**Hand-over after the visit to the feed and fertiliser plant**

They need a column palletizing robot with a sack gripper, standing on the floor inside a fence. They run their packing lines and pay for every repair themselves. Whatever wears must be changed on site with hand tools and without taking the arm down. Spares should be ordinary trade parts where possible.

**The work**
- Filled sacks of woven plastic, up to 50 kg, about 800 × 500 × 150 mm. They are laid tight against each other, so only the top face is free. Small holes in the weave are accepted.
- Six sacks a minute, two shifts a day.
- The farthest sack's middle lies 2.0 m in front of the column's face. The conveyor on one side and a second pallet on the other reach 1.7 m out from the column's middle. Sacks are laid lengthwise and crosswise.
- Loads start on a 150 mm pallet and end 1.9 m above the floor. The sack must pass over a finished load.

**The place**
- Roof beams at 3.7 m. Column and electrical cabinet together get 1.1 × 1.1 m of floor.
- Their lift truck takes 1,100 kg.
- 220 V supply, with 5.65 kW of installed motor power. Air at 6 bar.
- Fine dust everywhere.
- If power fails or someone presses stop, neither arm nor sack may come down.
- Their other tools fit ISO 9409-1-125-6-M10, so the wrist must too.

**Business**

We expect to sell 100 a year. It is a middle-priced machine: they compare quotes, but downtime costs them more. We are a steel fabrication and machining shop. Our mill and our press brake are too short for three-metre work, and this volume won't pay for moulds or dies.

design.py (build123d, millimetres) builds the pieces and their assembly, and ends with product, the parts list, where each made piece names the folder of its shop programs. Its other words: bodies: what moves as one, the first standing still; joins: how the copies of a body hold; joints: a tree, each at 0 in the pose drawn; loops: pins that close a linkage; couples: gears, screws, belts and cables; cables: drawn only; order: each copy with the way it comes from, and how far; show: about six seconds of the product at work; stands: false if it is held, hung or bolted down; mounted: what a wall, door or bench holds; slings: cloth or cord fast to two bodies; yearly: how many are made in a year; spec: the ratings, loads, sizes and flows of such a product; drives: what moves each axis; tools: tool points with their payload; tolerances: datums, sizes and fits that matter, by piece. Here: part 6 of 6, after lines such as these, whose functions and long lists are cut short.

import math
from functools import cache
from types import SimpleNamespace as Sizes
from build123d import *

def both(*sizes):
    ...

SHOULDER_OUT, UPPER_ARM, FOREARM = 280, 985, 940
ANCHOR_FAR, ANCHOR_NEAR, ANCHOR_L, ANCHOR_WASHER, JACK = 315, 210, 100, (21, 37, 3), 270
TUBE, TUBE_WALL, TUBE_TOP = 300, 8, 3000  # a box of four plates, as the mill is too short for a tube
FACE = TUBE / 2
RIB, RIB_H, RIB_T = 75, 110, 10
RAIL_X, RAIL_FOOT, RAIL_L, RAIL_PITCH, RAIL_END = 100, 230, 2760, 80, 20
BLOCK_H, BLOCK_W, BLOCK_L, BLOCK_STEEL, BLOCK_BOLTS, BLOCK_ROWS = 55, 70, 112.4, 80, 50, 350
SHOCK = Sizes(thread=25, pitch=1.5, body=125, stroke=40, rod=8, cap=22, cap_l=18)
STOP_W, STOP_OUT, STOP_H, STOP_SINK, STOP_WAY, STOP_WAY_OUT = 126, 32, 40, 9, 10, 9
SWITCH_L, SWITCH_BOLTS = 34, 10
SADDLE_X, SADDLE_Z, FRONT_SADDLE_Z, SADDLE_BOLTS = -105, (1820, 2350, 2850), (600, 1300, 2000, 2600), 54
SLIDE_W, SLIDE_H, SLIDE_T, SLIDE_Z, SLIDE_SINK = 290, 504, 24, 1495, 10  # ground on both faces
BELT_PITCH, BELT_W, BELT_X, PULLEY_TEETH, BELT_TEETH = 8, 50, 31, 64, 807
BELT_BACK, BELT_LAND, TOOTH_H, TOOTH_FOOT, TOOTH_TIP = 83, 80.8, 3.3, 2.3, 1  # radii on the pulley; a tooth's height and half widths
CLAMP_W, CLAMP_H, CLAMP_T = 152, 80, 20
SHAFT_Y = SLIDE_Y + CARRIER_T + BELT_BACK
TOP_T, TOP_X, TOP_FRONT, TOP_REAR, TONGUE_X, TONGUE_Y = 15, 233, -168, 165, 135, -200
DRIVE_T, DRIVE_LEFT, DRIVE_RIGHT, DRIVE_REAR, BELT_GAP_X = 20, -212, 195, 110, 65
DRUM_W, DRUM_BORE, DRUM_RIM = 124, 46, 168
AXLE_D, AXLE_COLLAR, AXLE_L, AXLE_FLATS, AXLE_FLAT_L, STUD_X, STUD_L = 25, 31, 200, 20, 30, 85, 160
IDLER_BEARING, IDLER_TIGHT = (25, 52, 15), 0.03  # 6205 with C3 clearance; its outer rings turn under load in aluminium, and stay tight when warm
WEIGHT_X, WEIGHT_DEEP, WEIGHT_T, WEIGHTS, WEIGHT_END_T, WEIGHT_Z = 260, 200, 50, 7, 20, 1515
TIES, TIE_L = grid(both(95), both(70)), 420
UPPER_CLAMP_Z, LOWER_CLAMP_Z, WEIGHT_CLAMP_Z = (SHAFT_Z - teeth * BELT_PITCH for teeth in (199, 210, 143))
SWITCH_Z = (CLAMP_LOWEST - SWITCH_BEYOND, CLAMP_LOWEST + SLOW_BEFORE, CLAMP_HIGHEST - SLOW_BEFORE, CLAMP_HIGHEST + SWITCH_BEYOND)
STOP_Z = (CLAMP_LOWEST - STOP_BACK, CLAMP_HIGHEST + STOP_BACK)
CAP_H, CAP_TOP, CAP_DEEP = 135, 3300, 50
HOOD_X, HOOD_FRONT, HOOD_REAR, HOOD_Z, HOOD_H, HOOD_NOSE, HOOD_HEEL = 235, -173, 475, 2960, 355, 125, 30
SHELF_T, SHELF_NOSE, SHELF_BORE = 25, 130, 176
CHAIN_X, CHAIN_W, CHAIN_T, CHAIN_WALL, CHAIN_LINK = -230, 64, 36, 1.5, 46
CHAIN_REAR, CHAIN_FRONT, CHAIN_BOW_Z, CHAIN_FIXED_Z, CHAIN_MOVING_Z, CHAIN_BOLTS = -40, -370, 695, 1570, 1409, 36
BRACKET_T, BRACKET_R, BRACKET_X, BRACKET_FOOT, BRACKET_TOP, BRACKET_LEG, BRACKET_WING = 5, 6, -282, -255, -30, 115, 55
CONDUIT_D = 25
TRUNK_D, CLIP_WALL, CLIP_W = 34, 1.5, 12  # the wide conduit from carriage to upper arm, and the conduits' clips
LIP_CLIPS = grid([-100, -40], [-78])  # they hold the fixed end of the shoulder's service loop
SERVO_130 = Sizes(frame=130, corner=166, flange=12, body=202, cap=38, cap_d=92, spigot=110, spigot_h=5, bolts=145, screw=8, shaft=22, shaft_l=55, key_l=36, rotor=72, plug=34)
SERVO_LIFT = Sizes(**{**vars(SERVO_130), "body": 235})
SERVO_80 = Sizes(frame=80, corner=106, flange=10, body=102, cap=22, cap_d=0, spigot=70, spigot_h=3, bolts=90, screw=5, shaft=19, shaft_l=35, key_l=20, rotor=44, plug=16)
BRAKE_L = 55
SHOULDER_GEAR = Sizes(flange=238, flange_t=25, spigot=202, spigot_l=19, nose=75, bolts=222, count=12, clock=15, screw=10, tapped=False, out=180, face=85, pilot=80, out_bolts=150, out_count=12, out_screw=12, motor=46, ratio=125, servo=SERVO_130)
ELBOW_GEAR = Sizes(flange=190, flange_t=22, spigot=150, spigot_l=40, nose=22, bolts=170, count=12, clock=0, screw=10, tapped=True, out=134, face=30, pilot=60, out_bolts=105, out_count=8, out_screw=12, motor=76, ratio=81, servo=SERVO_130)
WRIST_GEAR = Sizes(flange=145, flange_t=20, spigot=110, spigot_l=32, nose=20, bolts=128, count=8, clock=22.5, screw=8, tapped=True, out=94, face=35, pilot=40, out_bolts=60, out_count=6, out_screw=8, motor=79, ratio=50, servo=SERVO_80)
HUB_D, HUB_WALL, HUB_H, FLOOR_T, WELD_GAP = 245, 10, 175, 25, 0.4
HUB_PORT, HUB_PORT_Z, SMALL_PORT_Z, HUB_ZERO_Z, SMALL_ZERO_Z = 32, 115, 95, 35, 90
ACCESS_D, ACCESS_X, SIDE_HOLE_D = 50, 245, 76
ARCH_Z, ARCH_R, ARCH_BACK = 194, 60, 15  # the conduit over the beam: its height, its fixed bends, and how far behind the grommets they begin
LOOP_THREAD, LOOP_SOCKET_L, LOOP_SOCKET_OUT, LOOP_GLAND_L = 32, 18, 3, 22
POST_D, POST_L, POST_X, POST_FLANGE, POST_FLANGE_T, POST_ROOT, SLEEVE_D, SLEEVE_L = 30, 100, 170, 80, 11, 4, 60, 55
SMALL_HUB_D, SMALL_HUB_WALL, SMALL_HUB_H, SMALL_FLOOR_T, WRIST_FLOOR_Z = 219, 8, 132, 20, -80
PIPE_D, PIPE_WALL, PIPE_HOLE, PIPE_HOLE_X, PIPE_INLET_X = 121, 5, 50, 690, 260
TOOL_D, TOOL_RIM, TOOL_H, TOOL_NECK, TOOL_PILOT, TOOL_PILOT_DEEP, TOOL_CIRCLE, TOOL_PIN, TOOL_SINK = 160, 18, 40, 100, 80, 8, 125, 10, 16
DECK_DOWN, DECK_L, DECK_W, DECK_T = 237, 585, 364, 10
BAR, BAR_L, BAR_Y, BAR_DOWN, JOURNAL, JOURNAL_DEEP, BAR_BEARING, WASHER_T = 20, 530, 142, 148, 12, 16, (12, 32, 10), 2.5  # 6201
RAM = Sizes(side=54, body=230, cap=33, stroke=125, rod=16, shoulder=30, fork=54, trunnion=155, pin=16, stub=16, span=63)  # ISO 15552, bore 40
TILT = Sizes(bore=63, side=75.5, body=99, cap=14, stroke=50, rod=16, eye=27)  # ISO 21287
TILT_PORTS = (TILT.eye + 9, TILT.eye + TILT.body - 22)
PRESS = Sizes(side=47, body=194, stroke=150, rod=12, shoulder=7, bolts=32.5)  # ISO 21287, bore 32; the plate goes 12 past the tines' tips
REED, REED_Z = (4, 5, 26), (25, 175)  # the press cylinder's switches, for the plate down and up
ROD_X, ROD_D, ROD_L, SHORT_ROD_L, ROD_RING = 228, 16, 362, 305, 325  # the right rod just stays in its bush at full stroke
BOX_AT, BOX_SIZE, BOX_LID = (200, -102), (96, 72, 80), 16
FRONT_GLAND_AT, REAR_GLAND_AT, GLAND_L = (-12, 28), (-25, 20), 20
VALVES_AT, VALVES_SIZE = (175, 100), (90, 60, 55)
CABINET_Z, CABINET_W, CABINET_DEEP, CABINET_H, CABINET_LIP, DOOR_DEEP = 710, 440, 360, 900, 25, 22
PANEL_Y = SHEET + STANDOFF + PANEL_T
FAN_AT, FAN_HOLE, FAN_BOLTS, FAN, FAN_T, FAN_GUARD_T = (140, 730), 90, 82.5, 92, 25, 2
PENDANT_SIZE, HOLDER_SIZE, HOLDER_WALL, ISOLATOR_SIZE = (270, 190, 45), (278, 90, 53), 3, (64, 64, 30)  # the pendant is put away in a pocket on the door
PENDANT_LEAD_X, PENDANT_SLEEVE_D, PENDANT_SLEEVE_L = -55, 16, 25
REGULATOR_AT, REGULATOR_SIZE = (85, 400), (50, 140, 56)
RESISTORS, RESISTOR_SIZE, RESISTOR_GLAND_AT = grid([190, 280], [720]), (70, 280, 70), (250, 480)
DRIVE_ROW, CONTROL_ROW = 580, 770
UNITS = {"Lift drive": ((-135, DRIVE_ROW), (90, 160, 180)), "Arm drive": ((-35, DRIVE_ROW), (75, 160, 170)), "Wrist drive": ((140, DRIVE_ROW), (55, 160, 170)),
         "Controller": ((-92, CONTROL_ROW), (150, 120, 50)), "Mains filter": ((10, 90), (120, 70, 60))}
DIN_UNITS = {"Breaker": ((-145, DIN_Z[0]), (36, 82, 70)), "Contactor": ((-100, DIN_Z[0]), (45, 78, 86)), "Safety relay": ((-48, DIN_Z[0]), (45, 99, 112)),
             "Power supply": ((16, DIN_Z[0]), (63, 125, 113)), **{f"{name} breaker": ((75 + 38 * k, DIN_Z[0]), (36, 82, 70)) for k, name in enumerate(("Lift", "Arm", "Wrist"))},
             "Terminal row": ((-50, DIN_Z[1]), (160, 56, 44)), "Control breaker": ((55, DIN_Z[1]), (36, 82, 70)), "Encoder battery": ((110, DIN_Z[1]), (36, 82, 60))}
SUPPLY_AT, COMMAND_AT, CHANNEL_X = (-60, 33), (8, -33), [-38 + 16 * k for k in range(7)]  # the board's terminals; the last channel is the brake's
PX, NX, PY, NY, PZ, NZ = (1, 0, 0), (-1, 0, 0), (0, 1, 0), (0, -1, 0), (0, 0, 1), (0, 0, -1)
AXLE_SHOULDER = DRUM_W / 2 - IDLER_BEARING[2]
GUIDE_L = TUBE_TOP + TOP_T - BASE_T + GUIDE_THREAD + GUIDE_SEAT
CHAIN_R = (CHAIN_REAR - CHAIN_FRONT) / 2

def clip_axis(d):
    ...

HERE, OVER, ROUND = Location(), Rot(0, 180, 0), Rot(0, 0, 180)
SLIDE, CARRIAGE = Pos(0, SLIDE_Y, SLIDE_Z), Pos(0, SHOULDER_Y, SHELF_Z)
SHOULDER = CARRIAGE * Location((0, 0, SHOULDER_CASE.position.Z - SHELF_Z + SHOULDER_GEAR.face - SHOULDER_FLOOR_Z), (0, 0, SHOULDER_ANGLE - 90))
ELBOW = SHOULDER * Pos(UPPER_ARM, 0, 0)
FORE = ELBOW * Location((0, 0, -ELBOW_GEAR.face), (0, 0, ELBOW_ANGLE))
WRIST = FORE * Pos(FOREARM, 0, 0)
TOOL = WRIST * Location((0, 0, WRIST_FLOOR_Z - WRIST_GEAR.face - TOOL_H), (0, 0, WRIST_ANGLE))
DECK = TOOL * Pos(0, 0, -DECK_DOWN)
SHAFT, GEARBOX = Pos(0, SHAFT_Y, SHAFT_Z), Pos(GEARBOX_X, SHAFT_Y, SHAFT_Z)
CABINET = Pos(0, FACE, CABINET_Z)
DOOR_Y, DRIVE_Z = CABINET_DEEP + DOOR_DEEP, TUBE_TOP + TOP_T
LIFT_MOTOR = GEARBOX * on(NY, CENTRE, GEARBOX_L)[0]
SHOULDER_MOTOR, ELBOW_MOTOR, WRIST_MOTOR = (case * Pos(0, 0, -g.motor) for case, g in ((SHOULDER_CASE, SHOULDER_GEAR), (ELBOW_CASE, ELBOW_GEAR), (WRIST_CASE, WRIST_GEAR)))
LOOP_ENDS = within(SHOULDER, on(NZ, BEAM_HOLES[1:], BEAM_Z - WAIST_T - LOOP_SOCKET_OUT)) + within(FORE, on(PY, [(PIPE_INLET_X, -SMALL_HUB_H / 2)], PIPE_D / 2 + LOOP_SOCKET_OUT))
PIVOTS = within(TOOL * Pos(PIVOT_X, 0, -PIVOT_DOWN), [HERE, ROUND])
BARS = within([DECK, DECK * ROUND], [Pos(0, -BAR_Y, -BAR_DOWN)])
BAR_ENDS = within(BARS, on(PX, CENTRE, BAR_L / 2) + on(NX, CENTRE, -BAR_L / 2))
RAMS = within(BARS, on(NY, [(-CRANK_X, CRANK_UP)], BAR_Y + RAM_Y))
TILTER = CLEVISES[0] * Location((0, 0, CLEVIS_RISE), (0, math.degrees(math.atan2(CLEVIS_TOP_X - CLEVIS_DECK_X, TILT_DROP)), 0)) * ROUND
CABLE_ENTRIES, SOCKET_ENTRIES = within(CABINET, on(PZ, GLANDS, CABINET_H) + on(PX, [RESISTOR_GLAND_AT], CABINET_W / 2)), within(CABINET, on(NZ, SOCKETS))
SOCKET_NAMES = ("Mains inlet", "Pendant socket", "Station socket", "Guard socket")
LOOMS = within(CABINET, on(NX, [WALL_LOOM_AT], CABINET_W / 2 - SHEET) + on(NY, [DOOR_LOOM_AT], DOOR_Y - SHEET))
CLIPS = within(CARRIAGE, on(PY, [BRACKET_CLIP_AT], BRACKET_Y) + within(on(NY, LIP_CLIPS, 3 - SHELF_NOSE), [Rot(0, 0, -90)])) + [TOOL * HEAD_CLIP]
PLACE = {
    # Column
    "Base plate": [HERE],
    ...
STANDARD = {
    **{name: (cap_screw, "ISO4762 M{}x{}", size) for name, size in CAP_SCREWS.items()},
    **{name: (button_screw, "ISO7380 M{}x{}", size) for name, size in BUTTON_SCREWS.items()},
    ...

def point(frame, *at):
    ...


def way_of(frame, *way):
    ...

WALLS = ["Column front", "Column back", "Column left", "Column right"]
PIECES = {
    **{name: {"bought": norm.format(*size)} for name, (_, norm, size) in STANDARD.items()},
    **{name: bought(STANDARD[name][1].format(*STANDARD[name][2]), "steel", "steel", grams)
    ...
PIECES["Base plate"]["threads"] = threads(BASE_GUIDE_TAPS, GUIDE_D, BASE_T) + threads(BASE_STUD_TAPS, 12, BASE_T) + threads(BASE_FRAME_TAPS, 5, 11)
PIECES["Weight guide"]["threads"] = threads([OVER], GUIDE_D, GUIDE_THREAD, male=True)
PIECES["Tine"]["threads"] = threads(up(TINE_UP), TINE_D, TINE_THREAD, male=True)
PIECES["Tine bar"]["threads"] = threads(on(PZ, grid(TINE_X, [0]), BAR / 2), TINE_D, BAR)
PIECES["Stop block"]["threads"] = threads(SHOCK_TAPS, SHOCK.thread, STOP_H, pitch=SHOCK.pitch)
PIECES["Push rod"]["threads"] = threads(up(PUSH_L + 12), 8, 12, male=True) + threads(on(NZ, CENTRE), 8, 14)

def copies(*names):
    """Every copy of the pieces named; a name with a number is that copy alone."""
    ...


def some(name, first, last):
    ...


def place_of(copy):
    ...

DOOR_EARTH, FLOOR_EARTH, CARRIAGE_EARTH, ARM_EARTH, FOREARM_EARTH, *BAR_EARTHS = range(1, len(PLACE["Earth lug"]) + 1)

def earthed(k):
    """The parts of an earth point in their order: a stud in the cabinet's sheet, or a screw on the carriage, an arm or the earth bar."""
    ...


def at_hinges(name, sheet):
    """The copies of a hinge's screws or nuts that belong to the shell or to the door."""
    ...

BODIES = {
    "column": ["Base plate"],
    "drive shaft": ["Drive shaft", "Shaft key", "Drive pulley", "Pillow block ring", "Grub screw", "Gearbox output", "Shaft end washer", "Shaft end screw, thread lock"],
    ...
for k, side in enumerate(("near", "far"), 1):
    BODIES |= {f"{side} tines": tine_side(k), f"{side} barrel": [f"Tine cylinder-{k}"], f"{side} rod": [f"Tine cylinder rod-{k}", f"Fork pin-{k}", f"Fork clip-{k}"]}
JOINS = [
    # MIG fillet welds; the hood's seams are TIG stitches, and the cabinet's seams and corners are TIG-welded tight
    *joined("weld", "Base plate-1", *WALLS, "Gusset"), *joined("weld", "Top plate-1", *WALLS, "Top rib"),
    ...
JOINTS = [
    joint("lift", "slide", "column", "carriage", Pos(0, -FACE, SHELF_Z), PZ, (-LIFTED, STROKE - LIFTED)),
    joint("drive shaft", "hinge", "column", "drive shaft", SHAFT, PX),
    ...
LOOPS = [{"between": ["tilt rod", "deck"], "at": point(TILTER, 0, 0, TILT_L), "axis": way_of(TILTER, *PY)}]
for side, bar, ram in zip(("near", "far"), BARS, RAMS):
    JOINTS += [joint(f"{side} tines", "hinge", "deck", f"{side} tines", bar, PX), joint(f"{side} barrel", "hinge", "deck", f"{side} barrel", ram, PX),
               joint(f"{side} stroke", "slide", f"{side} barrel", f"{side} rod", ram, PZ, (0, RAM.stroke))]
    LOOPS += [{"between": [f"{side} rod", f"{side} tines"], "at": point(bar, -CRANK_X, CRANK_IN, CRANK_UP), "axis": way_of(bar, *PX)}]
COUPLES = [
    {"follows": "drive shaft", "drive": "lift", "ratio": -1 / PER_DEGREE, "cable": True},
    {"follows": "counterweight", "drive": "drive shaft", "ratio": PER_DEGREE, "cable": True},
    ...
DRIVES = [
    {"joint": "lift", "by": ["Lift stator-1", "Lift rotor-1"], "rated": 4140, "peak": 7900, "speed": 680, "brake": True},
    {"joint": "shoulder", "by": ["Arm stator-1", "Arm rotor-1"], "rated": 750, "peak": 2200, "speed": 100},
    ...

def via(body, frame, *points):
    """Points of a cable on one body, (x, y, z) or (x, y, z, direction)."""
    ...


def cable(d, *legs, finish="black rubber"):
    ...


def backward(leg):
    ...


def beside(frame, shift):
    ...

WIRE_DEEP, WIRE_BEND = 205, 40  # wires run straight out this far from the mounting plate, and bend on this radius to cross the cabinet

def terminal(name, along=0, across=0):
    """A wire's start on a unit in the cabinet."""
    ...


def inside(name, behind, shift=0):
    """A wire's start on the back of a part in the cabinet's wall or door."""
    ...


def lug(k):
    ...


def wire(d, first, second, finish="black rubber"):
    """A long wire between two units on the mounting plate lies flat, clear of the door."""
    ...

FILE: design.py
def from_door(start, lane, row):
    """A wire from the door, down through both saddles, with slack between them."""
    return start + via("door", LOOMS[1], (lane, 20, row, NY), (lane, -20, row, NY)) + via("column", CABINET, (105 + lane, 305, 330 + row)) + via("column", LOOMS[0], (-lane, -20, row, PY), (-lane, 20, row, PY))


def gland(k, shift):
    return via("column", CABLE_ENTRIES[k], (shift, 0, -40, PZ), (shift, 0, 35, PZ))


def to_resistor(k, shift):
    """Out through the right wall, to the lower end of a braking resistor."""
    _, h, deep = RESISTOR_SIZE
    return (via("column", CABLE_ENTRIES[-1], (9 * k - 4.5, shift, -45, PZ), (9 * k - 4.5, shift, 35, PZ))
            + via("column", PLACE["Braking resistor"][k], (0, -h / 2 - 30, deep / 2 + 12 - 2 * shift), (0, -h / 2, deep / 2 - 2 * shift, PY)))


def in_chain(lane, row):
    x, rear, front, top = CHAIN_X + lane, CHAIN_REAR + row, CHAIN_FRONT - row, CHAIN_FIXED_Z + 110 - row
    return (via("column", HERE, (x, 260, top, NY), (x, rear + 70, top, NY), (x, rear, CHAIN_FIXED_Z + 40, NZ), (x, rear, CHAIN_BOW_Z, NZ),
                *[(x, CHAIN_REAR - CHAIN_R + (CHAIN_R + row) * math.cos(a), CHAIN_BOW_Z - (CHAIN_R + row) * math.sin(a)) for a in (math.pi * k / 4 for k in (1, 2, 3))], (x, front, CHAIN_BOW_Z, PZ))
            + via("carriage", HERE, (x, front, CHAIN_MOVING_Z + 30, PZ)))


def to_shoulder(shift):
    return via("carriage", beside(CARRIAGE, shift), (-205, 62, -50, PZ), (-208, 36, -15), (-200, 0, -55), (-140, -15, -85, PX), (-100, -60, -130), (-75, -130, -215))


def in_clip(k, d, body, way, shift):
    """Through a conduit's clip, one way or the other along its axis."""
    return via(body, CLIPS[k] * Pos(*clip_axis(d)) * Pos(shift[2], 0, shift[1]), *[(0, y * way[1], 0, way) for y in both(CLIP_W)])

def service_loop(shift):
    """Through the clips on the shelf's lip, then in a free bow of 800 to the upper arm; the shoulder's left end takes 680 of it."""
    (left, _), (right, _) = LIP_CLIPS
    _, y, z = (CLIPS[1] * Pos(*clip_axis(TRUNK_D))).position - CARRIAGE.position
    return (via("carriage", beside(CARRIAGE, shift), (left - CLIP_W, y, z, PX), (right + CLIP_W, y, z, PX), (55, -172, -50), (105, -262, -42, NY), (55, -352, -30), (-60, -385, -15, NX))
            + via("upper arm", beside(SHOULDER, shift), (ACCESS_X + 110, 55, -88), (ACCESS_X + 32, 12, -60), (ACCESS_X, 0, 0, PZ), (ACCESS_X, 0, 30, PZ)))


def trunk(shift):
    return in_clip(0, TRUNK_D, "carriage", NY, shift) + via("carriage", beside(CARRIAGE, shift), (-241, 15, 6, NY), (-236, -50, -14), (-196, -130, -42)) + service_loop(shift)


def over_upper_arm(shift):
    """Out of the beam and back in; each bend begins inside, so that it passes through its grommet's bore."""
    near, far, low = ACCESS_X - ARCH_BACK, UPPER_ARM - ACCESS_X + ARCH_BACK, ARCH_Z - ARCH_R
    return via("upper arm", beside(SHOULDER, shift), (near, 0, 110, PZ), (near, 0, low, PZ), (near + ARCH_R, 0, ARCH_Z, PX), (390, 0, 192), (530, 0, 205), (far - ARCH_R, 0, ARCH_Z, PX), (far, 0, low, NZ))


def to_elbow(shift):
    return via("upper arm", beside(ELBOW, shift), (ACCESS_X + 60 - UPPER_ARM, -26, 85), (-ACCESS_X, -26, HUB_PORT_Z - 12, PX), (-120, 0, HUB_PORT_Z, PX))


def round_elbow(shift):
    """A free loop of 1050 between the two glands; over the elbow's whole swing it bends no tighter than a radius of 80."""
    far, (first, second) = UPPER_ARM - ACCESS_X, (end * Pos(shift[1], shift[2], 0) for end in LOOP_ENDS)
    return (via("upper arm", first, (0, 0, -LOOP_SOCKET_L, PZ), (0, 0, LOOP_GLAND_L, PZ)) + via("upper arm", beside(SHOULDER, shift), (far + 2, -25, -92), (far + 13, -92, -127), (far + 52, -179, -134), (far + 129, -230, -149), (far + 202, -199, -195)),
            via("forearm", beside(FORE, shift), (-112, 51, -190), (-42, 112, -165), (31, 166, -132), (105, 194, -107), (173, 193, -88), (237, 156, -72))
            + via("forearm", second, (0, 0, LOOP_GLAND_L, NZ), (0, 0, -LOOP_SOCKET_L, NZ)))


def round_wrist(shift):
    """A free bow of 900 from the tie to the gripper's clip; over the wrist's whole turn it bends no tighter than a radius of 80."""
    return (via("forearm", beside(FORE, shift), (PIPE_HOLE_X - 25, -15, -66), (PIPE_HOLE_X + 15, -80, -70), (775, -122, -82), (865, -133, -66), (954, -128, -40), (1042, -92, -10), (1086, -9, 19),
                (1063, 66, 34), (1002, 116, 25), (942, 139, -22), (920, 142, -88)),
            in_clip(-1, CONDUIT_D, "gripper head", PY, shift), via("deck", beside(DECK, shift), (182, 44, 162), (255, 28, 128), (340, 22, 106)))


def forearm_run(shift):
    return trunk(shift) + over_upper_arm(shift) + sum(round_elbow(shift), []) + via("forearm", beside(FORE, shift), (PIPE_INLET_X + 110, 0, -66, PX), (PIPE_HOLE_X - 110, 0, -66, PX))


def to_wrist(shift):
    return via("forearm", beside(WRIST, shift), (-190, 0, -45), (-108, 0, SMALL_PORT_Z - SMALL_HUB_H, PX), (-78, 0, 0))


def power_plug(body, frame, s):
    """A cable's end in the angled plug of a motor, coming from its flange."""
    x = s.frame / 2 + 0.6 * s.plug
    return via(body, frame, (x, 0, -0.76 * s.body + s.plug / 2 + 12, NZ), (x, 0, -0.76 * s.body + s.plug / 2, NZ))


def signal_plug(body, frame, s, behind=0):
    x, z = s.frame / 2 + 0.4 * s.plug, -s.body - behind - s.cap / 2
    return via(body, frame, (x + 20, 0, z + 12), (x, 0, z, NX))


def up_column(lane):
    x = SADDLE_X + lane
    return via("column", HERE, (x, 300, 1700), (x, FACE + 5.5, SADDLE_Z[0] - 40, PZ), (x, FACE + 5.5, SADDLE_Z[2] + 20, PZ), (x + 45, TOP_REAR + 25, TUBE_TOP, PZ))


def limit_lead(k, lane):
    """Up the column's back, over the drive plate's right side, across the rail's top and down the front, through the upper stop block."""
    aside, top, way, under = 4 * k, DRIVE_Z + DRIVE_T + 9, -FACE - STOP_WAY_OUT, TUBE_TOP - 5
    down = [(14, -FACE - 3, SWITCH_Z[3] + 25, NZ), (14, -FACE - 3, SWITCH_Z[1] + 70, NZ)] * (1 - k)
    return up_column(lane) + via("column", HERE, (0, TOP_REAR - aside, top + 12), (125 + aside, 85, top), (141 + aside, TOP_FRONT + 5, top, NY), (141 + aside, TOP_FRONT - 16, DRIVE_Z + 5, NZ),
                                 (141 + aside, TOP_FRONT - 4, under - 3), (122, way - aside, under, NX), (70, way - aside, under, NX),
                                 (2 - aside, way, STOP_Z[1] + 70, NZ), (2 - aside, way, STOP_Z[1] - STOP_H / 2, NZ), *down, (0, way, SWITCH_Z[1 + 2 * k] + SWITCH_L / 2, NZ))


def switch_link(low, high):
    return cable(4, via("column", HERE, *[(0, -FACE - STOP_WAY_OUT, z, NZ) for z in (high - SWITCH_L / 2, low + SWITCH_L / 2)]))


def valve_port(k, side):
    x, y = VALVES_AT[0] + k * VALVES_SIZE[0] / 3, VALVES_AT[1] + 12 * side
    return via("deck", DECK, (x, y, VALVES_SIZE[2] + 10, PZ), (x - 25, y, VALVES_SIZE[2] + 45 + 6 * k))


def tine_hoses(k, body):
    """Each port of the tine valve feeds both cylinders; the tees are left out"""
    side, ram = 1 - 2 * k, RAMS[k]
    x, top = -side * 65, RAM.side / 2 + 12
    rear, front = RAM.trunnion - RAM.body + RAM.cap / 2, RAM.trunnion - RAM.cap / 2
    across = via("deck", DECK, (125, 55, 70), (118, -50, 40)) if k else via("deck", DECK, (60, 125, 50))
    return [cable(6, valve_port(-1, -1), across, via("deck", DECK, (x, side * 105, 0, NZ)), via(body, ram, (0, top + 14, front - 12), (0, top, front, NY))),
            cable(6, valve_port(-1, 1), across, via("deck", DECK, (x, side * 150, 18), (x, side * 205, 0)), via(body, ram, (0, top, rear, NY)))]


BLUE, EARTH, PALE = "blue plastic", "#7fae1e plastic", "white plastic"
DRIVE_COPIES = copies("Lift drive", "Arm drive", "Wrist drive")
BOX_GLAND = (BOX_AT[0] + FRONT_GLAND_AT[0], BOX_AT[1] - BOX_SIZE[1] / 2 - GLAND_L, FRONT_GLAND_AT[1])
BOX_REAR = via("deck", DECK * Pos(BOX_AT[0] + REAR_GLAND_AT[0], BOX_AT[1] + BOX_SIZE[1] / 2 + GLAND_L, REAR_GLAND_AT[1]), (0, 0, 0, PY), (-10, 20, 0))
MANIFOLD, AIR_JOINT = place_of("Air manifold-1"), (30, 42, 115, PZ)
REGULATOR = place_of("Air regulator-1")
CABLES = [
    # The steel cords in the belts
    *[cable(2, via("carriage", HERE, (x, SHAFT_Y - BELT_BACK + 1.1, UPPER_CLAMP_Z + CLAMP_H, PZ)), via("drive shaft", SHAFT, (x, 1.1 - BELT_BACK, 0, PZ))) for x in both(BELT_X)],
    *[cable(2, via("drive shaft", SHAFT, (x, BELT_BACK - 1.1, 0, NZ)), via("counterweight", HERE, (x, SHAFT_Y + BELT_BACK - 1.1, WEIGHT_CLAMP_Z + CLAMP_H, NZ))) for x in both(BELT_X)],
    # Mains
    wire(10, inside("Mains inlet", 14), from_door(inside("Isolator", 40, -8), 12, 5.5)), wire(10, from_door(inside("Isolator", 40, 8), 2, 5.5), terminal("Breaker", -15)), wire(10, terminal("Breaker", 15), terminal("Mains filter", 30)),
    wire(10, terminal("Mains filter", -30), terminal("Contactor", 15)),
    wire(8, terminal("Mains filter", -15), terminal("Control breaker", -15)), wire(6, terminal("Control breaker", 15), terminal("Power supply", 15)),
    *[wire(10, terminal("Contactor", -15, 12 * k - 12), terminal(f"{name} breaker", 15)) for k, name in enumerate(("Lift", "Arm", "Wrist"))],
    *[wire(7 if "Wrist" in drive else 9, terminal(f"{drive.split()[0]} breaker", -15, 10 * (k % 2) - 5), terminal(drive, 50)) for k, drive in enumerate(DRIVE_COPIES)],
    *[cable(6, terminal(drive, -50), to_resistor(k, -3)) for k, drive in enumerate(("Lift drive", "Arm drive-2"))], wire(6, terminal("Arm drive-1", -42), terminal("Arm drive-2", -42)),
    cable(4, terminal("Safety relay", 8), to_resistor(0, 4)), cable(4, terminal("Contactor"), to_resistor(1, 4)),
    wire(4, *[via("column", place, (x, -RESISTOR_SIZE[1] / 2, RESISTOR_SIZE[2] / 2, NY), (1.5 * x, -RESISTOR_SIZE[1] / 2 - 20, RESISTOR_SIZE[2] / 2)) for x, place in zip((10, -10), PLACE["Braking resistor"])]),
    # Earth
    *[wire(4, lug(k), end, EARTH) for k, end in zip(BAR_EARTHS, (lug(FLOOR_EARTH), inside("Mains inlet", 14, 8), from_door(lug(DOOR_EARTH), -5, 2.5)))],
    *[cable(4, lug(k), via("column", CABINET, (5 * n - 100, PANEL_Y + WIRE_DEEP + 15, 130)), gland(6, 5 * n - 5), in_chain(14 * n - 14, 12), run, backward(lug(end)), finish=EARTH) for n, (k, run, end) in enumerate(zip(
        BAR_EARTHS[3:], (trunk((0, 0, 9)) + to_elbow((0, 0, 9)), forearm_run((0, 0, 0)) + to_wrist((0, 0, 8)), []), (ARM_EARTH, FOREARM_EARTH, CARRIAGE_EARTH)))],
    # 24 V, stop circuit and signals
    wire(5, terminal("Power supply", -15), terminal("Terminal row", 60), BLUE),
    *[wire(4, terminal("Terminal row", 45 - 15 * k), end, BLUE) for k, end in enumerate(
        (terminal("Controller", -50), terminal("Safety relay", 16), inside("Pendant socket", 14, -7), via("column", place_of("Fan-1"), (FAN / 2 - 1, FAN / 2 - 7, 3 - FAN_T, PX), (FAN + 20, FAN / 2 + 20, -FAN_T - 10))))],
    wire(4, terminal("Safety relay", 12, 6), terminal("Output board", *SUPPLY_AT), BLUE),
    *[wire(6, inside(f"{name} socket", 14), terminal("Safety relay", -12, 8 * k - 8)) for k, name in enumerate(("Pendant", "Station", "Guard"))],
    # The pendant's lead, of which only the ends are drawn
    cable(8, via("door", place_of("Teach pendant-1") * Pos(PENDANT_LEAD_X, 0, PENDANT_SIZE[2] / 2), (0, -PENDANT_SLEEVE_L, 0, NY), (0, -150, 0, NY)),
          via("column", place_of("Pendant socket-1"), (10, -150, 230, PZ), (5, -75, 320, PY), (0, 0, 230, NZ), (0, 0, 22, NZ))),
    *[wire(3, terminal("Output board", x, SUPPLY_AT[1]), terminal("Terminal row", -8 - 8 * k), BLUE) for k, x in enumerate(CHANNEL_X[:-1])],
    wire(4, terminal("Terminal row", -55), terminal("Controller", -40), BLUE),
    wire(5, from_door(inside("Emergency stop", 45), -15, 5.5), terminal("Safety relay", -16)), wire(4, inside("Key switch", 40), terminal("Safety relay", -8)), wire(4, terminal("Safety relay", 0, -12), terminal("Controller", 40)),
    *[wire(5, terminal("Safety relay"), terminal(drive, 35)) for drive in DRIVE_COPIES],
    *[wire(3, terminal("Encoder battery", 8 * k - 12) + via("column", CABINET, (60 + 6 * k, PANEL_Y + WIRE_DEEP + 20, 420)), terminal(drive, -22), BLUE) for k, drive in enumerate(DRIVE_COPIES)],
    *[wire(5, terminal("Controller", 12 * k - 30), terminal(drive, 20), "green plastic") for k, drive in enumerate(DRIVE_COPIES)],
    wire(5, terminal("Controller", 25) + via("column", CABINET, (-50, PANEL_Y + WIRE_DEEP + WIRE_BEND, CONTROL_ROW - WIRE_BEND)), inside("Pendant socket", 14, 7), "green plastic"), wire(4, terminal("Controller", 50), terminal("Output board", COMMAND_AT[0], COMMAND_AT[1] - 3.5)),
    wire(4, terminal("Lift drive", 12), terminal("Output board", COMMAND_AT[0] + 15, COMMAND_AT[1] - 3.5)),
    *[cable(4, terminal("Lift drive", 5 * k), gland(4, 1 + 4.5 * k), limit_lead(k, lane)) for k, lane in enumerate((-2.7, 15.5))], switch_link(*SWITCH_Z[:2]), switch_link(*SWITCH_Z[2:]),
    cable(4, terminal("Controller", 18), gland(5, -4), via("column", CABINET, (150, 170, CABINET_H + 60), (250, 95, CABINET_H + 10)), via("column", REGULATOR, (0, 130, 40), (0, REGULATOR_SIZE[1] / 2, 40, NY))),
    # Lift motor, encoder and brake
    cable(10, terminal("Lift drive", -10), gland(3, -4), up_column(-10), power_plug("column", LIFT_MOTOR, SERVO_LIFT)),
    cable(6, terminal("Lift drive", -30), gland(3, 5), up_column(10), via("column", LIFT_MOTOR, (125, -40, -240)), signal_plug("column", LIFT_MOTOR, SERVO_LIFT, BRAKE_L)),
    cable(5, terminal("Output board", CHANNEL_X[-1], SUPPLY_AT[1]), gland(5, 5), up_column(2), via("column", LIFT_MOTOR, (110, -40, -220), (SERVO_LIFT.frame / 2, 0, -SERVO_LIFT.body - BRAKE_L / 2, NX))),
    # Through the drag chain
    cable(9, terminal("Arm drive-1", -10), gland(0, -4), in_chain(21, -7), to_shoulder((0, 0, 0)), via("carriage", SHOULDER_MOTOR, (135, 0, -185), (99, 0, -0.76 * SERVO_130.body, NX))),
    cable(6, terminal("Arm drive-1", -30), gland(0, 5), in_chain(7, -7), to_shoulder((-8, 0, 0)), via("carriage", SHOULDER_MOTOR, (120, -30, -240), (78.6, 0, -221, NX))),
    cable(9, terminal("Arm drive-2", -10), gland(1, -4), in_chain(-7, -7), trunk((0, 9, 0)), to_elbow((0, 5, 0)), power_plug("upper arm", ELBOW_MOTOR, SERVO_130)),
    cable(6, terminal("Arm drive-2", -30), gland(1, 5), in_chain(-21, -7), trunk((0, -10, 0)), to_elbow((0, -5, 0)), via("upper arm", ELBOW, (-92, -5, 165, PZ)), signal_plug("upper arm", ELBOW_MOTOR, SERVO_130)),
    cable(8, terminal("Wrist drive", -10), gland(2, -4), in_chain(21, 5), forearm_run((0, 4, 0)), to_wrist((0, 5, 0)), power_plug("forearm", WRIST_MOTOR, SERVO_80)),
    cable(6, terminal("Wrist drive", -30), gland(2, 5), in_chain(7, 5), forearm_run((0, -4, 0)), to_wrist((0, -5, 0)), signal_plug("forearm", WRIST_MOTOR, SERVO_80)),
    cable(8, terminal("Terminal row", -65), gland(4, -5), in_chain(-7, 5), forearm_run((0, 0, 4)), *round_wrist((0, 0, 4)),
          via("deck", DECK, (375, -60, 50), (320, -160, 28), (BOX_GLAND[0] + 35, BOX_GLAND[1] - 30, 28), (*BOX_GLAND, PY))),
    # Air
    cable(8, via("column", REGULATOR, (-41, 35, 28, NX), (-70, 80, 28)) + via("column", CABINET, (245, 25, CABINET_H - 60, PZ), (205, 60, CABINET_H + 55), (20, 120, CABINET_H + 90)), in_chain(-21, 5),
          via("carriage", MANIFOLD, (-56, 45, -25), (-57, 82, 5), (-40, 40, 55), (-21, 0, 28, NZ))),
    # Three hoses from the manifold meet in one, which joins the trunk at the shelf's lip; their Y-piece is left out
    *[cable(6, via("carriage", MANIFOLD, (21 - 14 * k, 0, 28, PZ), (24 - 11 * k, -14 - 8 * k, 48), (38 - 5 * k, -22 - 14 * k, 56, PX), (50, -5, 62 + 7 * k, PY), AIR_JOINT), finish=PALE) for k in range(3)],
    cable(8, via("carriage", MANIFOLD, AIR_JOINT), service_loop((0, 0, -9)), over_upper_arm((0, 0, -4)), *round_elbow((0, 0, -4)),
          via("forearm", FORE, (PIPE_INLET_X + 110, 0, -70, PX), (PIPE_HOLE_X - 110, 0, -70, PX)), *round_wrist((0, 0, -4)),
          via("deck", DECK, (350, 75, 55), (VALVES_AT[0] + VALVES_SIZE[0] / 2, VALVES_AT[1], 25, NX))),
    *tine_hoses(0, "near barrel"), *tine_hoses(1, "far barrel"),
    cable(8, valve_port(0, 1), via("deck", DECK, (120, 0, 30), (85, -80, 14), (15, -95, 14), (-22, -87, 35), (-8, -72, 115)),
          via("tilt barrel", TILTER, (-TILT.side / 2 - 10, 45, TILT_PORTS[0] + 8), (-TILT.side / 2 - 7, 6.5, TILT_PORTS[0], NY))),
    # A free bow of 250, which opens as the deck tilts away from the cylinder
    cable(8, valve_port(0, -1)[:1], via("deck", DECK, (172, 96, 94), (130, 144, 143)),
          via("tilt barrel", TILTER, (-10, -TILT.side / 2 - 70, TILT_PORTS[1] - 14), (0, -TILT.side / 2 - 14, TILT_PORTS[1], PY))),
    *[cable(6, valve_port(1, side), via("deck", DECK, (150, -5, 80), (100, -68, z + 15), (20, -72, z), (0, -PRESS.side / 2 - 14, z, PY))) for side, z in ((1, 9), (-1, PRESS.body - 9))],
    # Valves and reed switches
    cable(6, BOX_REAR, via("deck", DECK, (VALVES_AT[0] - 15, VALVES_AT[1] - VALVES_SIZE[1] / 2, 12, PY))),
    # The tilt cylinder's lead makes a free bow of 235 for the deck's tilt
    cable(3, BOX_REAR[:1], via("deck", DECK, (182, -8, 20), (198, 25, 32), (206, 38, 67), (190, 27, 100)), via("tilt barrel", TILTER, (TILT.side / 2 + 35, -8, 78), (TILT.side / 2 - 1, 0, 80, NX))),
    cable(3, BOX_REAR, via("deck", DECK, (75, -95, 10)), via("far barrel", RAMS[1], (0, RAM.side / 2 - 2, 55, NY))),
    cable(3, BOX_REAR, via("deck", DECK, (110, 55, 12), (-55, 100, 10)), via("near barrel", RAMS[0], (0, RAM.side / 2 - 2, 55, NY))),
    *[cable(3, BOX_REAR, via("deck", DECK, (112, 56, 16), (55, 55, z + 20)), via("deck", place, (12, 14, REED[2] / 2 + 18), (0, REED[1] - 1.5, REED[2] / 2, NZ))) for z, place in zip(REED_Z, PLACE["Press switch"])],
    # Corrugated conduit over the open runs; it is drawn smooth, with its cables close about its centre line
    cable(TRUNK_D, trunk((0, 0, 0))),
    cable(CONDUIT_D, over_upper_arm((0, 0, 0)), *round_elbow((0, 0, 0))),
    cable(CONDUIT_D, *round_wrist((0, 0, 0))),
]


# ======== Order of assembly ========
def start(*names):
    return [{"put": copies(*names)}]


def put(way, travel, *names, **more):
    return [{"put": copies(*names), "from": list(way), "travel": travel, **more}]


def each(way, travel, *names):
    return [step for copy in copies(*names) for step in put(way, travel, copy)]


def fit(travel, *names, own=PZ):
    """Steps for copies that come in along an axis of their own."""
    ways = {}
    for copy in copies(*names):
        ways.setdefault(tuple(v + 0.0 for v in way_of(place_of(copy), *own)), []).append(copy)
    return [step for way, group in ways.items() for step in put(way, travel, *group)]


def drive_in(*names):
    """Screws and studs, each from its own length away."""
    return [step for name in names for step in fit(STANDARD[name.rsplit("-", 1)[0]][2][-1] + 12, name)]


def drive_some(name, first, last):
    return fit(STANDARD[name][2][-1] + 12, *some(name, first, last))


def aside(name, way, travel, *steps):
    """A group that is built on the bench, and its way in."""
    return [{"group": name, "steps": sum(steps, [])}] + put(way, travel, "@" + name)


def laid(how, *names):
    return [{"put": [copy], "in_place": how} for copy in copies(*names)]


def motor_steps(name, k, gear, frame, travel, *more):
    return aside(f"{name} motor {k}".lower(), way_of(frame, *NZ), travel, start(f"{name} stator-{k}", f"{name} rotor-{k}", f"{name} encoder-{k}", *more),
                 fit(12, f"{name} motor key-{k}"), fit(60, f"{gear} input"), fit(120, f"{name} gear seal-{k}"), fit(140, f"{name} gear screw, thread lock-{k}")) + drive_some(f"{name} motor screw", 4 * k - 3, 4 * k)


def reducer_steps(name, way):
    unit = [f"{name} {part}" for part in ("reducer case", "reducer output", "main bearing")]
    return aside(f"{name} reducer".lower(), way, 110, start(*unit), laid("opened", f"{name} O-ring"))


def adapter_steps(name, travel):
    return aside(f"{name} adapter".lower(), PZ, travel, start(f"{name} adapter"), fit(30, f"{name} lip seal"), drive_in(f"{name} grease plug, thread sealant"))


def bearing_steps(name, travel, *which, own=PZ):
    return [step for k in which for step in fit(travel, f"{name} inner ring-{k}", f"{name} outer ring-{k}", own=own)]


def tine_steps(k):
    bar, ends = BARS[k - 1], (2 * k - 1, 2 * k)
    hangers = [aside(f"corner hanger {n}", way_of(BAR_ENDS[n - 1], *PZ), 25, start(f"Corner hanger-{n}"), bearing_steps("Bar", 15, n, own=NZ)) for n in ends]
    return aside(f"tine bar {k}", NZ, 60, start(f"Tine bar-{k}"), put(way_of(bar, *NX), BAR_L / 2, f"Crank-{k}"), fit(25, *some("Bar journal", *ends)), fit(20, *some("Bar spacer", *ends)),
                 *[aside(f"tine {n}", NZ, 50, start(f"Tine-{n}"), put(PZ, 60, f"Tine nut-{n + 6 * k - 6}")) for n in range(6 * k - 5, 6 * k + 1)],
                 fit(30, *some("Tine nut", 12 * k - 5, 12 * k)), *hangers) + drive_some("Corner hanger screw, thread lock", 4 * k - 3, 4 * k)


def ram_steps(k):
    cradles = [aside(f"cradle {n}", way, 20, start(f"Cradle-{n}"), fit(15, f"Cradle bush-{n}")) for n, way in ((2 * k - 1, NX), (2 * k, PX))]
    return aside(f"tine cylinder {k}", NZ, 120, start(f"Tine cylinder-{k}", f"Tine cylinder rod-{k}"), *cradles)


def earth_steps(k):
    return [step for copy in earthed(k) for step in fit(24, copy, own=NZ if "stud" in copy else PZ)]


def by_door(travel, *names):
    """Parts that come in by the cabinet's open back, and then along their own axis."""
    return [{"put": [copy], "path": [way_of(place_of(copy), 0, 0, travel), [0, CABINET_DEEP, 0]]} for copy in copies(*names)]


def loom_steps(k, way_in):
    return way_in(30, f"Loom saddle-{k}") + drive_some("Loom saddle screw", 2 * k - 1, 2 * k) + way_in(30, *some("Loom saddle nut", 2 * k - 1, 2 * k))


def strip_steps(side, way, *nuts):
    return put(way, 40, f"Lower {side} strip") + aside(f"upper {side} strip", way, 40, start(f"Upper {side} strip"), fit(5, *some("Top cap nut", *nuts)))


UNDER_BLOCKS = [copy for copy in copies("Rail screw") if any(abs(place_of(copy).position.Z - SLIDE_Z - z) < BLOCK_L / 2 + 10 for z in both(BLOCK_ROWS / 2))]
COLUMN_STEPS = [
    start("Base plate"), aside("column", PZ, 20, start("Column left"), put(PX, 20, *WALLS[:2]), put(PX, 20, "Column right")), fit(20, "Gusset", own=PX), put(NY, 20, "Rail pad", "Lock block"), put(PZ, 20, "Top plate"), fit(20, "Top rib", own=PX),
    laid("poured", "Rail bed"), fit(20, "Window pane"),
    put(NY, 80, "Profile rail-1", *some("Rail block", 1, 2)), put(NY, 80, "Profile rail-2", *some("Rail block", 3, 4)),
    put(NY, 70, *[copy for copy in copies("Rail screw") if copy not in UNDER_BLOCKS]),
    put(NY, 70, *UNDER_BLOCKS, aside={copy: [0, 0, 2 * RAIL_PITCH] for copy in copies("Rail block")}),
    *[aside(f"lift stop {k}", NY, 60, start(f"Stop block-{k}"), fit(SHOCK.body + 20, *some("Shock absorber, thread lock", 2 * k - 1, 2 * k))) for k in (1, 2)], drive_in("Stop block screw"),
    fit(25, "Limit switch"), drive_in("Limit switch screw"), fit(10, "Cable saddle"), drive_in("Cable saddle screw"),
    aside("idler", NY, 220, start("Idler axle"), fit(DRUM_W + 50, "Idler drum"), bearing_steps("Idler", 60, 1, 2), fit(50, "Idler circlip"), fit(15, "Tension nut")),
    [{"put": copies("Stud lock nut"), "path": [[0, 0, 55], [0, -220, 0]]}], put(PZ, TUBE_TOP, "Tension stud"),
    aside("counterweight", PZ, TUBE_TOP - WEIGHT_Z + 50, start("Weight end plate-1"), fit(20, *some("Weight bush", 1, 2)), each(PZ, 20, "Weight"),
          aside("weight head", PZ, 20, start("Weight end plate-2"), put(PZ, 20, "Weight hanger"), fit(20, *some("Weight bush", 3, 4))),
          put(PZ, TIE_L, "Tie rod"), fit(20, "Tie nut")),
    put(PZ, GUIDE_L, "Weight guide"),
    aside("top drive", PZ, 30, start("Drive plate"), put(PZ, 20, "Torque block"), fit(35, "Torque pin"), put(PZ, 20, "Riser"),
          aside("drive shaft", PZ, 60, start("Drive shaft"), put(PZ, 12, "Shaft key-1"), put(PX, 130, "Drive pulley-1"), put(NX, 230, "Drive pulley-2"),
                put(PX, 60, "Pillow block-1", "Pillow block ring-1"), put(NX, 160, "Pillow block-2", "Pillow block ring-2"), drive_in("Grub screw"), put(PZ, 12, "Shaft key-2"),
                put(NX, 110, "Gearbox case", "Gearbox output"), fit(10, "Shaft end washer"), drive_in("Shaft end screw, thread lock")),
          fit(10, "Pillow block washer"), drive_in("Pillow block screw"), aside("torque arm", NX, 30, start("Torque arm"), fit(20, "Torque bush")), drive_in("Torque arm screw, thread lock"),
          motor_steps("Lift", 1, "Gearbox", LIFT_MOTOR, 190, "Lift brake")),
    fit(RIB_H + 50, "Drive plate screw"),
    # The belts' upper ends are clamped to the carrier on the bench; it hangs on them while they are threaded and their lower ends are clamped
    aside("belt carrier", NY, 80, start("Belt carrier"), put(PY, 20, "Belt clamp"), drive_in("Belt clamp screw")), laid("threaded", "Lift belt"),
    put(PY, TUBE, "Clamp plate"), put(PY, TUBE, "Weight clamp screw"), fit(10, "Hatch cover"), drive_in("Hatch screw"),
    aside("slide", NY, 60, start("Slide plate"), put(PY, 50, "Carrier dowel", "Lock fork"), drive_in("Lock fork screw"), fit(10, *some("Bellows frame", 2, 3)), drive_in("Slide frame screw, thread lock")),
    drive_in("Rail block screw", "Carrier screw"), put(NY, 50, "Carriage dowel"),
    put(NY, 50, "Bellows frame-1"), drive_in("Base frame screw"), put(NY, 40, "Lower bellows", "Upper bellows"),
    strip_steps("left", NX, 1, 2), strip_steps("right", PX, 3, 4), drive_in("Strip screw"), fit(20, "Lock sleeve"), drive_in("Lock bolt"),
    aside("top cap", PZ, CAP_H + 10, start("Top cap"), fit(10, "Bellows frame-4"), drive_in("Cap frame screw"), fit(12, "Cap frame nut")), drive_in("Top cap screw"),
    aside("hood", PZ, HOOD_H, start("Hood roof"), put(NX, 10, "Hood side-1"), put(PX, 10, "Hood side-2")), drive_in("Hood screw"),
    put(NX, 10, "Cable plate"), drive_in("Cable plate screw"),
]
ARM_STEPS = [
    aside("carriage", NY, 40, start("Carriage back"), put(NY, 20, "Shelf"), put(NZ, 20, "Cheek"), put(NY, 20, "Shelf lip"), put(PZ, 20, "Shoulder horn")), drive_in("Carriage screw"),
    adapter_steps("Shoulder", 20), reducer_steps("Shoulder", PZ), drive_in("Shoulder case screw"), motor_steps("Arm", 1, "Shoulder reducer", SHOULDER_MOTOR, 420),
    aside("upper arm", PZ, 110, start("Upper arm beam"),
          aside("shoulder hub", way_of(SHOULDER, *NX), 40, start("Arm hub-1"), put(NZ, 50, "Shoulder floor"), put(PZ, 20, "Hub ring")),
          aside("elbow hub", way_of(SHOULDER, *PX), 40, start("Arm hub-2"), put(NZ, 30, "Elbow floor")),
          put(NZ, 20, "Lower waist plate"), put(PZ, 20, "Waist plate"), fit(25, "Loop socket-1"), put(NZ, 20, "Stop post"), put(NZ, POST_L + 20, "Stop post screw, thread lock"), put(NZ, SLEEVE_L + 5, "Stop sleeve"),
          fit(20, "Trunk fitting", "Beam grommet", "Loop gland-1")),
    drive_in("Shoulder output screw"), reducer_steps("Elbow", NZ), adapter_steps("Elbow", HUB_H), drive_in("Elbow case screw"), earth_steps(ARM_EARTH), motor_steps("Arm", 2, "Elbow reducer", ELBOW_MOTOR, 200),
    aside("forearm", NZ, 20, start("Forearm tube"), aside("inner hub", way_of(FORE, *NX), 40, start("Forearm hub-1"), put(PZ, 30, "Forearm floor")),
          aside("wrist hub", way_of(FORE, *PX), 40, start("Forearm hub-2"), put(NZ, 80, "Wrist floor")), fit(25, "Loop socket-2"), fit(20, "Loop gland-2", "Forearm grommet"), laid("tied", "Cable tie")),
    drive_in("Elbow output screw"), reducer_steps("Wrist", NZ), adapter_steps("Wrist", 70), drive_in("Wrist case screw"), earth_steps(FOREARM_EARTH), motor_steps("Wrist", 1, "Wrist reducer", WRIST_MOTOR, 110),
    put(NZ, 50, "Tool flange"), drive_in("Wrist output screw"),
]
GRIPPER_STEPS = [
    aside("gripper head", NZ, 40, start("Gripper plate"), put(PZ, 25, "Pilot ring", "Gripper dowel"), put(NZ, 20, "Clevis-1"), drive_in("Head clevis screw"),
          aside("pivot", NZ, 20, start("Cross shaft"),
                *[aside(f"bearing block {k}", way_of(PIVOTS[k - 1], *PY), 80, start(f"Bearing block-{k}"), bearing_steps("Pivot", 20, k), put(PZ, 20, f"Hanger block-{k}"),
                        drive_some("Bearing block screw", 2 * k - 1, 2 * k)) for k in (1, 2)],
                fit(40, "Shaft spacer"), fit(10, "Upright", own=PY), drive_in("Cross shaft screw")),
          drive_in("Hanger block screw")),
    drive_in("Gripper bolt"),
    aside("deck", NZ, DECK_DOWN, start("Deck"), put(PZ, 20, "Press cylinder", "Press cylinder rod", "Press switch"), drive_in("Press cylinder screw"), put(PZ, 20, "Clevis-2"), drive_in("Deck clevis screw"),
          put(PZ, 20, "Guide bush", "Junction box", "Valve island"), drive_in("Guide bush screw, thread lock", "Deck unit screw, thread lock"),
          ram_steps(1), ram_steps(2), drive_in("Cradle screw"), tine_steps(1), tine_steps(2), fit(35, "Fork pin"), fit(15, "Fork clip", own=NX),
          put(NZ, 20, "Push rod"), put(NZ, ROD_L, "Guide rod", "Short guide rod"), put(PZ, 45, "Guide rod ring"), put(NZ, 160, "Press plate"), drive_in("Press plate screw, thread lock"),
          put(PZ, 30, "Tilt cylinder", "Tilt cylinder rod"), fit(55, "Clevis pin-2")),
    drive_in("Upright screw, thread lock"), fit(55, "Clevis pin-1"),
]
CABINET_STEPS = [
    aside("cabinet", PY, 20, start("Cabinet shell"), fit(5, "Regulator nut", "Inlet filter nut", "Resistor nut", *at_hinges("Hinge nut", "Cabinet shell")), put(PZ, 25, "Cabinet roof"), put(NZ, 25, "Cabinet floor"), earth_steps(FLOOR_EARTH),
          fit(15, *some("Cabinet standoff", 5, 8)), fit(15, "Cabinet nut")), fit(15, *some("Cabinet standoff", 1, 4)),
    by_door(-CABINET_LIP - 5, "Fan"), fit(10, "Fan guard"), drive_in("Fan screw"), fit(45, "Cable gland", *SOCKET_NAMES), by_door(CABINET_LIP + 5, "Gland nut"),
    aside("mounting plate", PY, CABINET_DEEP, start("Mounting plate"), fit(5, "Unit nut"), fit(10, *UNITS, "DIN rail", "Earth bar", "Board post"), drive_in("Unit screw", "DIN rail screw", "Earth bar screw"), *map(earth_steps, BAR_EARTHS),
          fit(15, *DIN_UNITS, "Output board"), drive_in("Board screw")),
    drive_in("Mounting plate screw"), loom_steps(1, by_door), fit(45, "Key switch"), put(PX, 10, "Air regulator", "Inlet filter", "Braking resistor"),
    drive_in("Air regulator screw", "Inlet filter screw", "Resistor screw"), fit(45, "Panel nut-3"),
    [{"group": "door", "steps": start("Door") + fit(5, "Door unit nut", *at_hinges("Hinge nut", "Door")) + earth_steps(DOOR_EARTH) + loom_steps(2, fit) + put(PY, 50, "Pendant holder", "Isolator", "Emergency stop") + drive_in("Door unit screw") + put(PY, 30, "Door lock", "Door lock spindle") + fit(50, *some("Panel nut", 1, 2))
      + put(NY, 30, "Door gasket") + put(NY, 10, "Door lock tongue")}, {"put": ["@door"], "path": [[20, 0, 0], [0, 60, 0]]}],
    *[fit(10, f"Door hinge-{k}", f"Door hinge leaf-{k}") for k in (1, 2)], drive_in("Door hinge screw"), put(PZ, HOLDER_SIZE[1], "Teach pendant"),
    put(NX, 20, "Chain anchor"), drive_in("Chain anchor screw"),
    aside("chain bracket", NX, 20, start("Chain bracket"), earth_steps(CARRIAGE_EARTH)), fit(-BRACKET_X, "Chain bracket screw, thread lock"), fit(10, "Air manifold", "Trunk clip", "Conduit clip"), drive_in("Air manifold screw", "Conduit clip screw, thread lock"),
    laid("threaded", "Drag chain"), drive_in("Fixed link screw", "Moving link screw, thread lock"),
    put(PZ, ANCHOR_L + 5, "Anchor stud"), put(PZ, ANCHOR_L, "Anchor washer"), put(PZ, ANCHOR_L, "Anchor nut"),
]


def bore_held(d, z, size):
    return {"general": "ISO 2768-mK", "features": [{"at": [0, 0, z], "d": d, "size": size, "position": 0.05}]}

TOLERANCES = {
    "Shelf": bore_held(SHELF_BORE, -SHELF_T / 2, "H8"),
    "Shoulder floor": bore_held(SHOULDER_GEAR.pilot, FLOOR_T / 2, "H7"),
    "Elbow floor": bore_held(ELBOW_GEAR.spigot, FLOOR_T / 2, "H8"),
    "Forearm floor": bore_held(ELBOW_GEAR.pilot, SMALL_FLOOR_T / 2, "H7"),
    "Wrist floor": bore_held(WRIST_GEAR.spigot, SMALL_FLOOR_T / 2, "H8"),
    "Tool flange": bore_held(TOOL_PILOT, TOOL_PILOT_DEEP / 2, "H7"),
    "Idler drum": {"general": "ISO 2768-mK", "features": [{"at": [0, 0, z], "d": IDLER_BEARING[1] - IDLER_TIGHT, "size": "JS7"} for z in both(AXLE_SHOULDER + IDLER_BEARING[2] / 2)]},
    "Idler axle": {"general": "ISO 2768-mK", "features": [{"at": [0, 0, z], "d": AXLE_D, "size": [0, 0.015]} for z in both(AXLE_SHOULDER + IDLER_BEARING[2] / 2)]},
    "together": [["Slide plate", "Carriage back"]],
}
OPEN = {"near stroke": 0, "far stroke": 0}
SHUT = {"near stroke": RAM.stroke, "far stroke": RAM.stroke}
product = {
    "name": "Four-axis column palletizing robot with bag gripper",
    "yearly": 100,
    "pieces": PIECES,
    "bodies": {body: copies(*names) for body, names in BODIES.items()},
    "joins": JOINS,
    "joints": JOINTS,
    "loops": LOOPS,
    "couples": COUPLES,
    "drives": DRIVES,
    "tools": [{"on": "Tool flange-1", "at": point(TOOL, 0, 0, 0), "payload_kg": 50}],
    "slings": [[copy, "column", "carriage"] for copy in copies("Drag chain", "Lower bellows", "Upper bellows")],  # the chain rolls on its links as the bellows fold
    "cables": CABLES,
    "order": sum(COLUMN_STEPS + ARM_STEPS + GRIPPER_STEPS + CABINET_STEPS, []),
    "show": [{"move": {"lift": -450, "shoulder": 10, "elbow": -45}, "seconds": 1.4},
             {"move": SHUT, "seconds": 0.4},
             {"move": {"lift": 600, "shoulder": 110, "elbow": -150, "wrist": -120}, "seconds": 2},
             {"move": {"lift": 350, "tilt stroke": TILT.stroke}, "seconds": 0.6},
             {"move": OPEN, "seconds": 0.3},
             {"move": {"press": PRESS.stroke}, "seconds": 0.3},
             {"move": {"lift": 0, "shoulder": 0, "elbow": 0, "wrist": 0, "tilt stroke": 0, "press": 0}, "seconds": 1.6}],
    "tolerances": TOLERANCES,
    "stands": False,
    "mounted": copies("Base plate", "Anchor stud"),
    "spec": {"grams": 900000, "volts": 220, "watts": 5650, "mates": [["Tool flange-1", f"PCD {TOOL_CIRCLE}"]]},
}
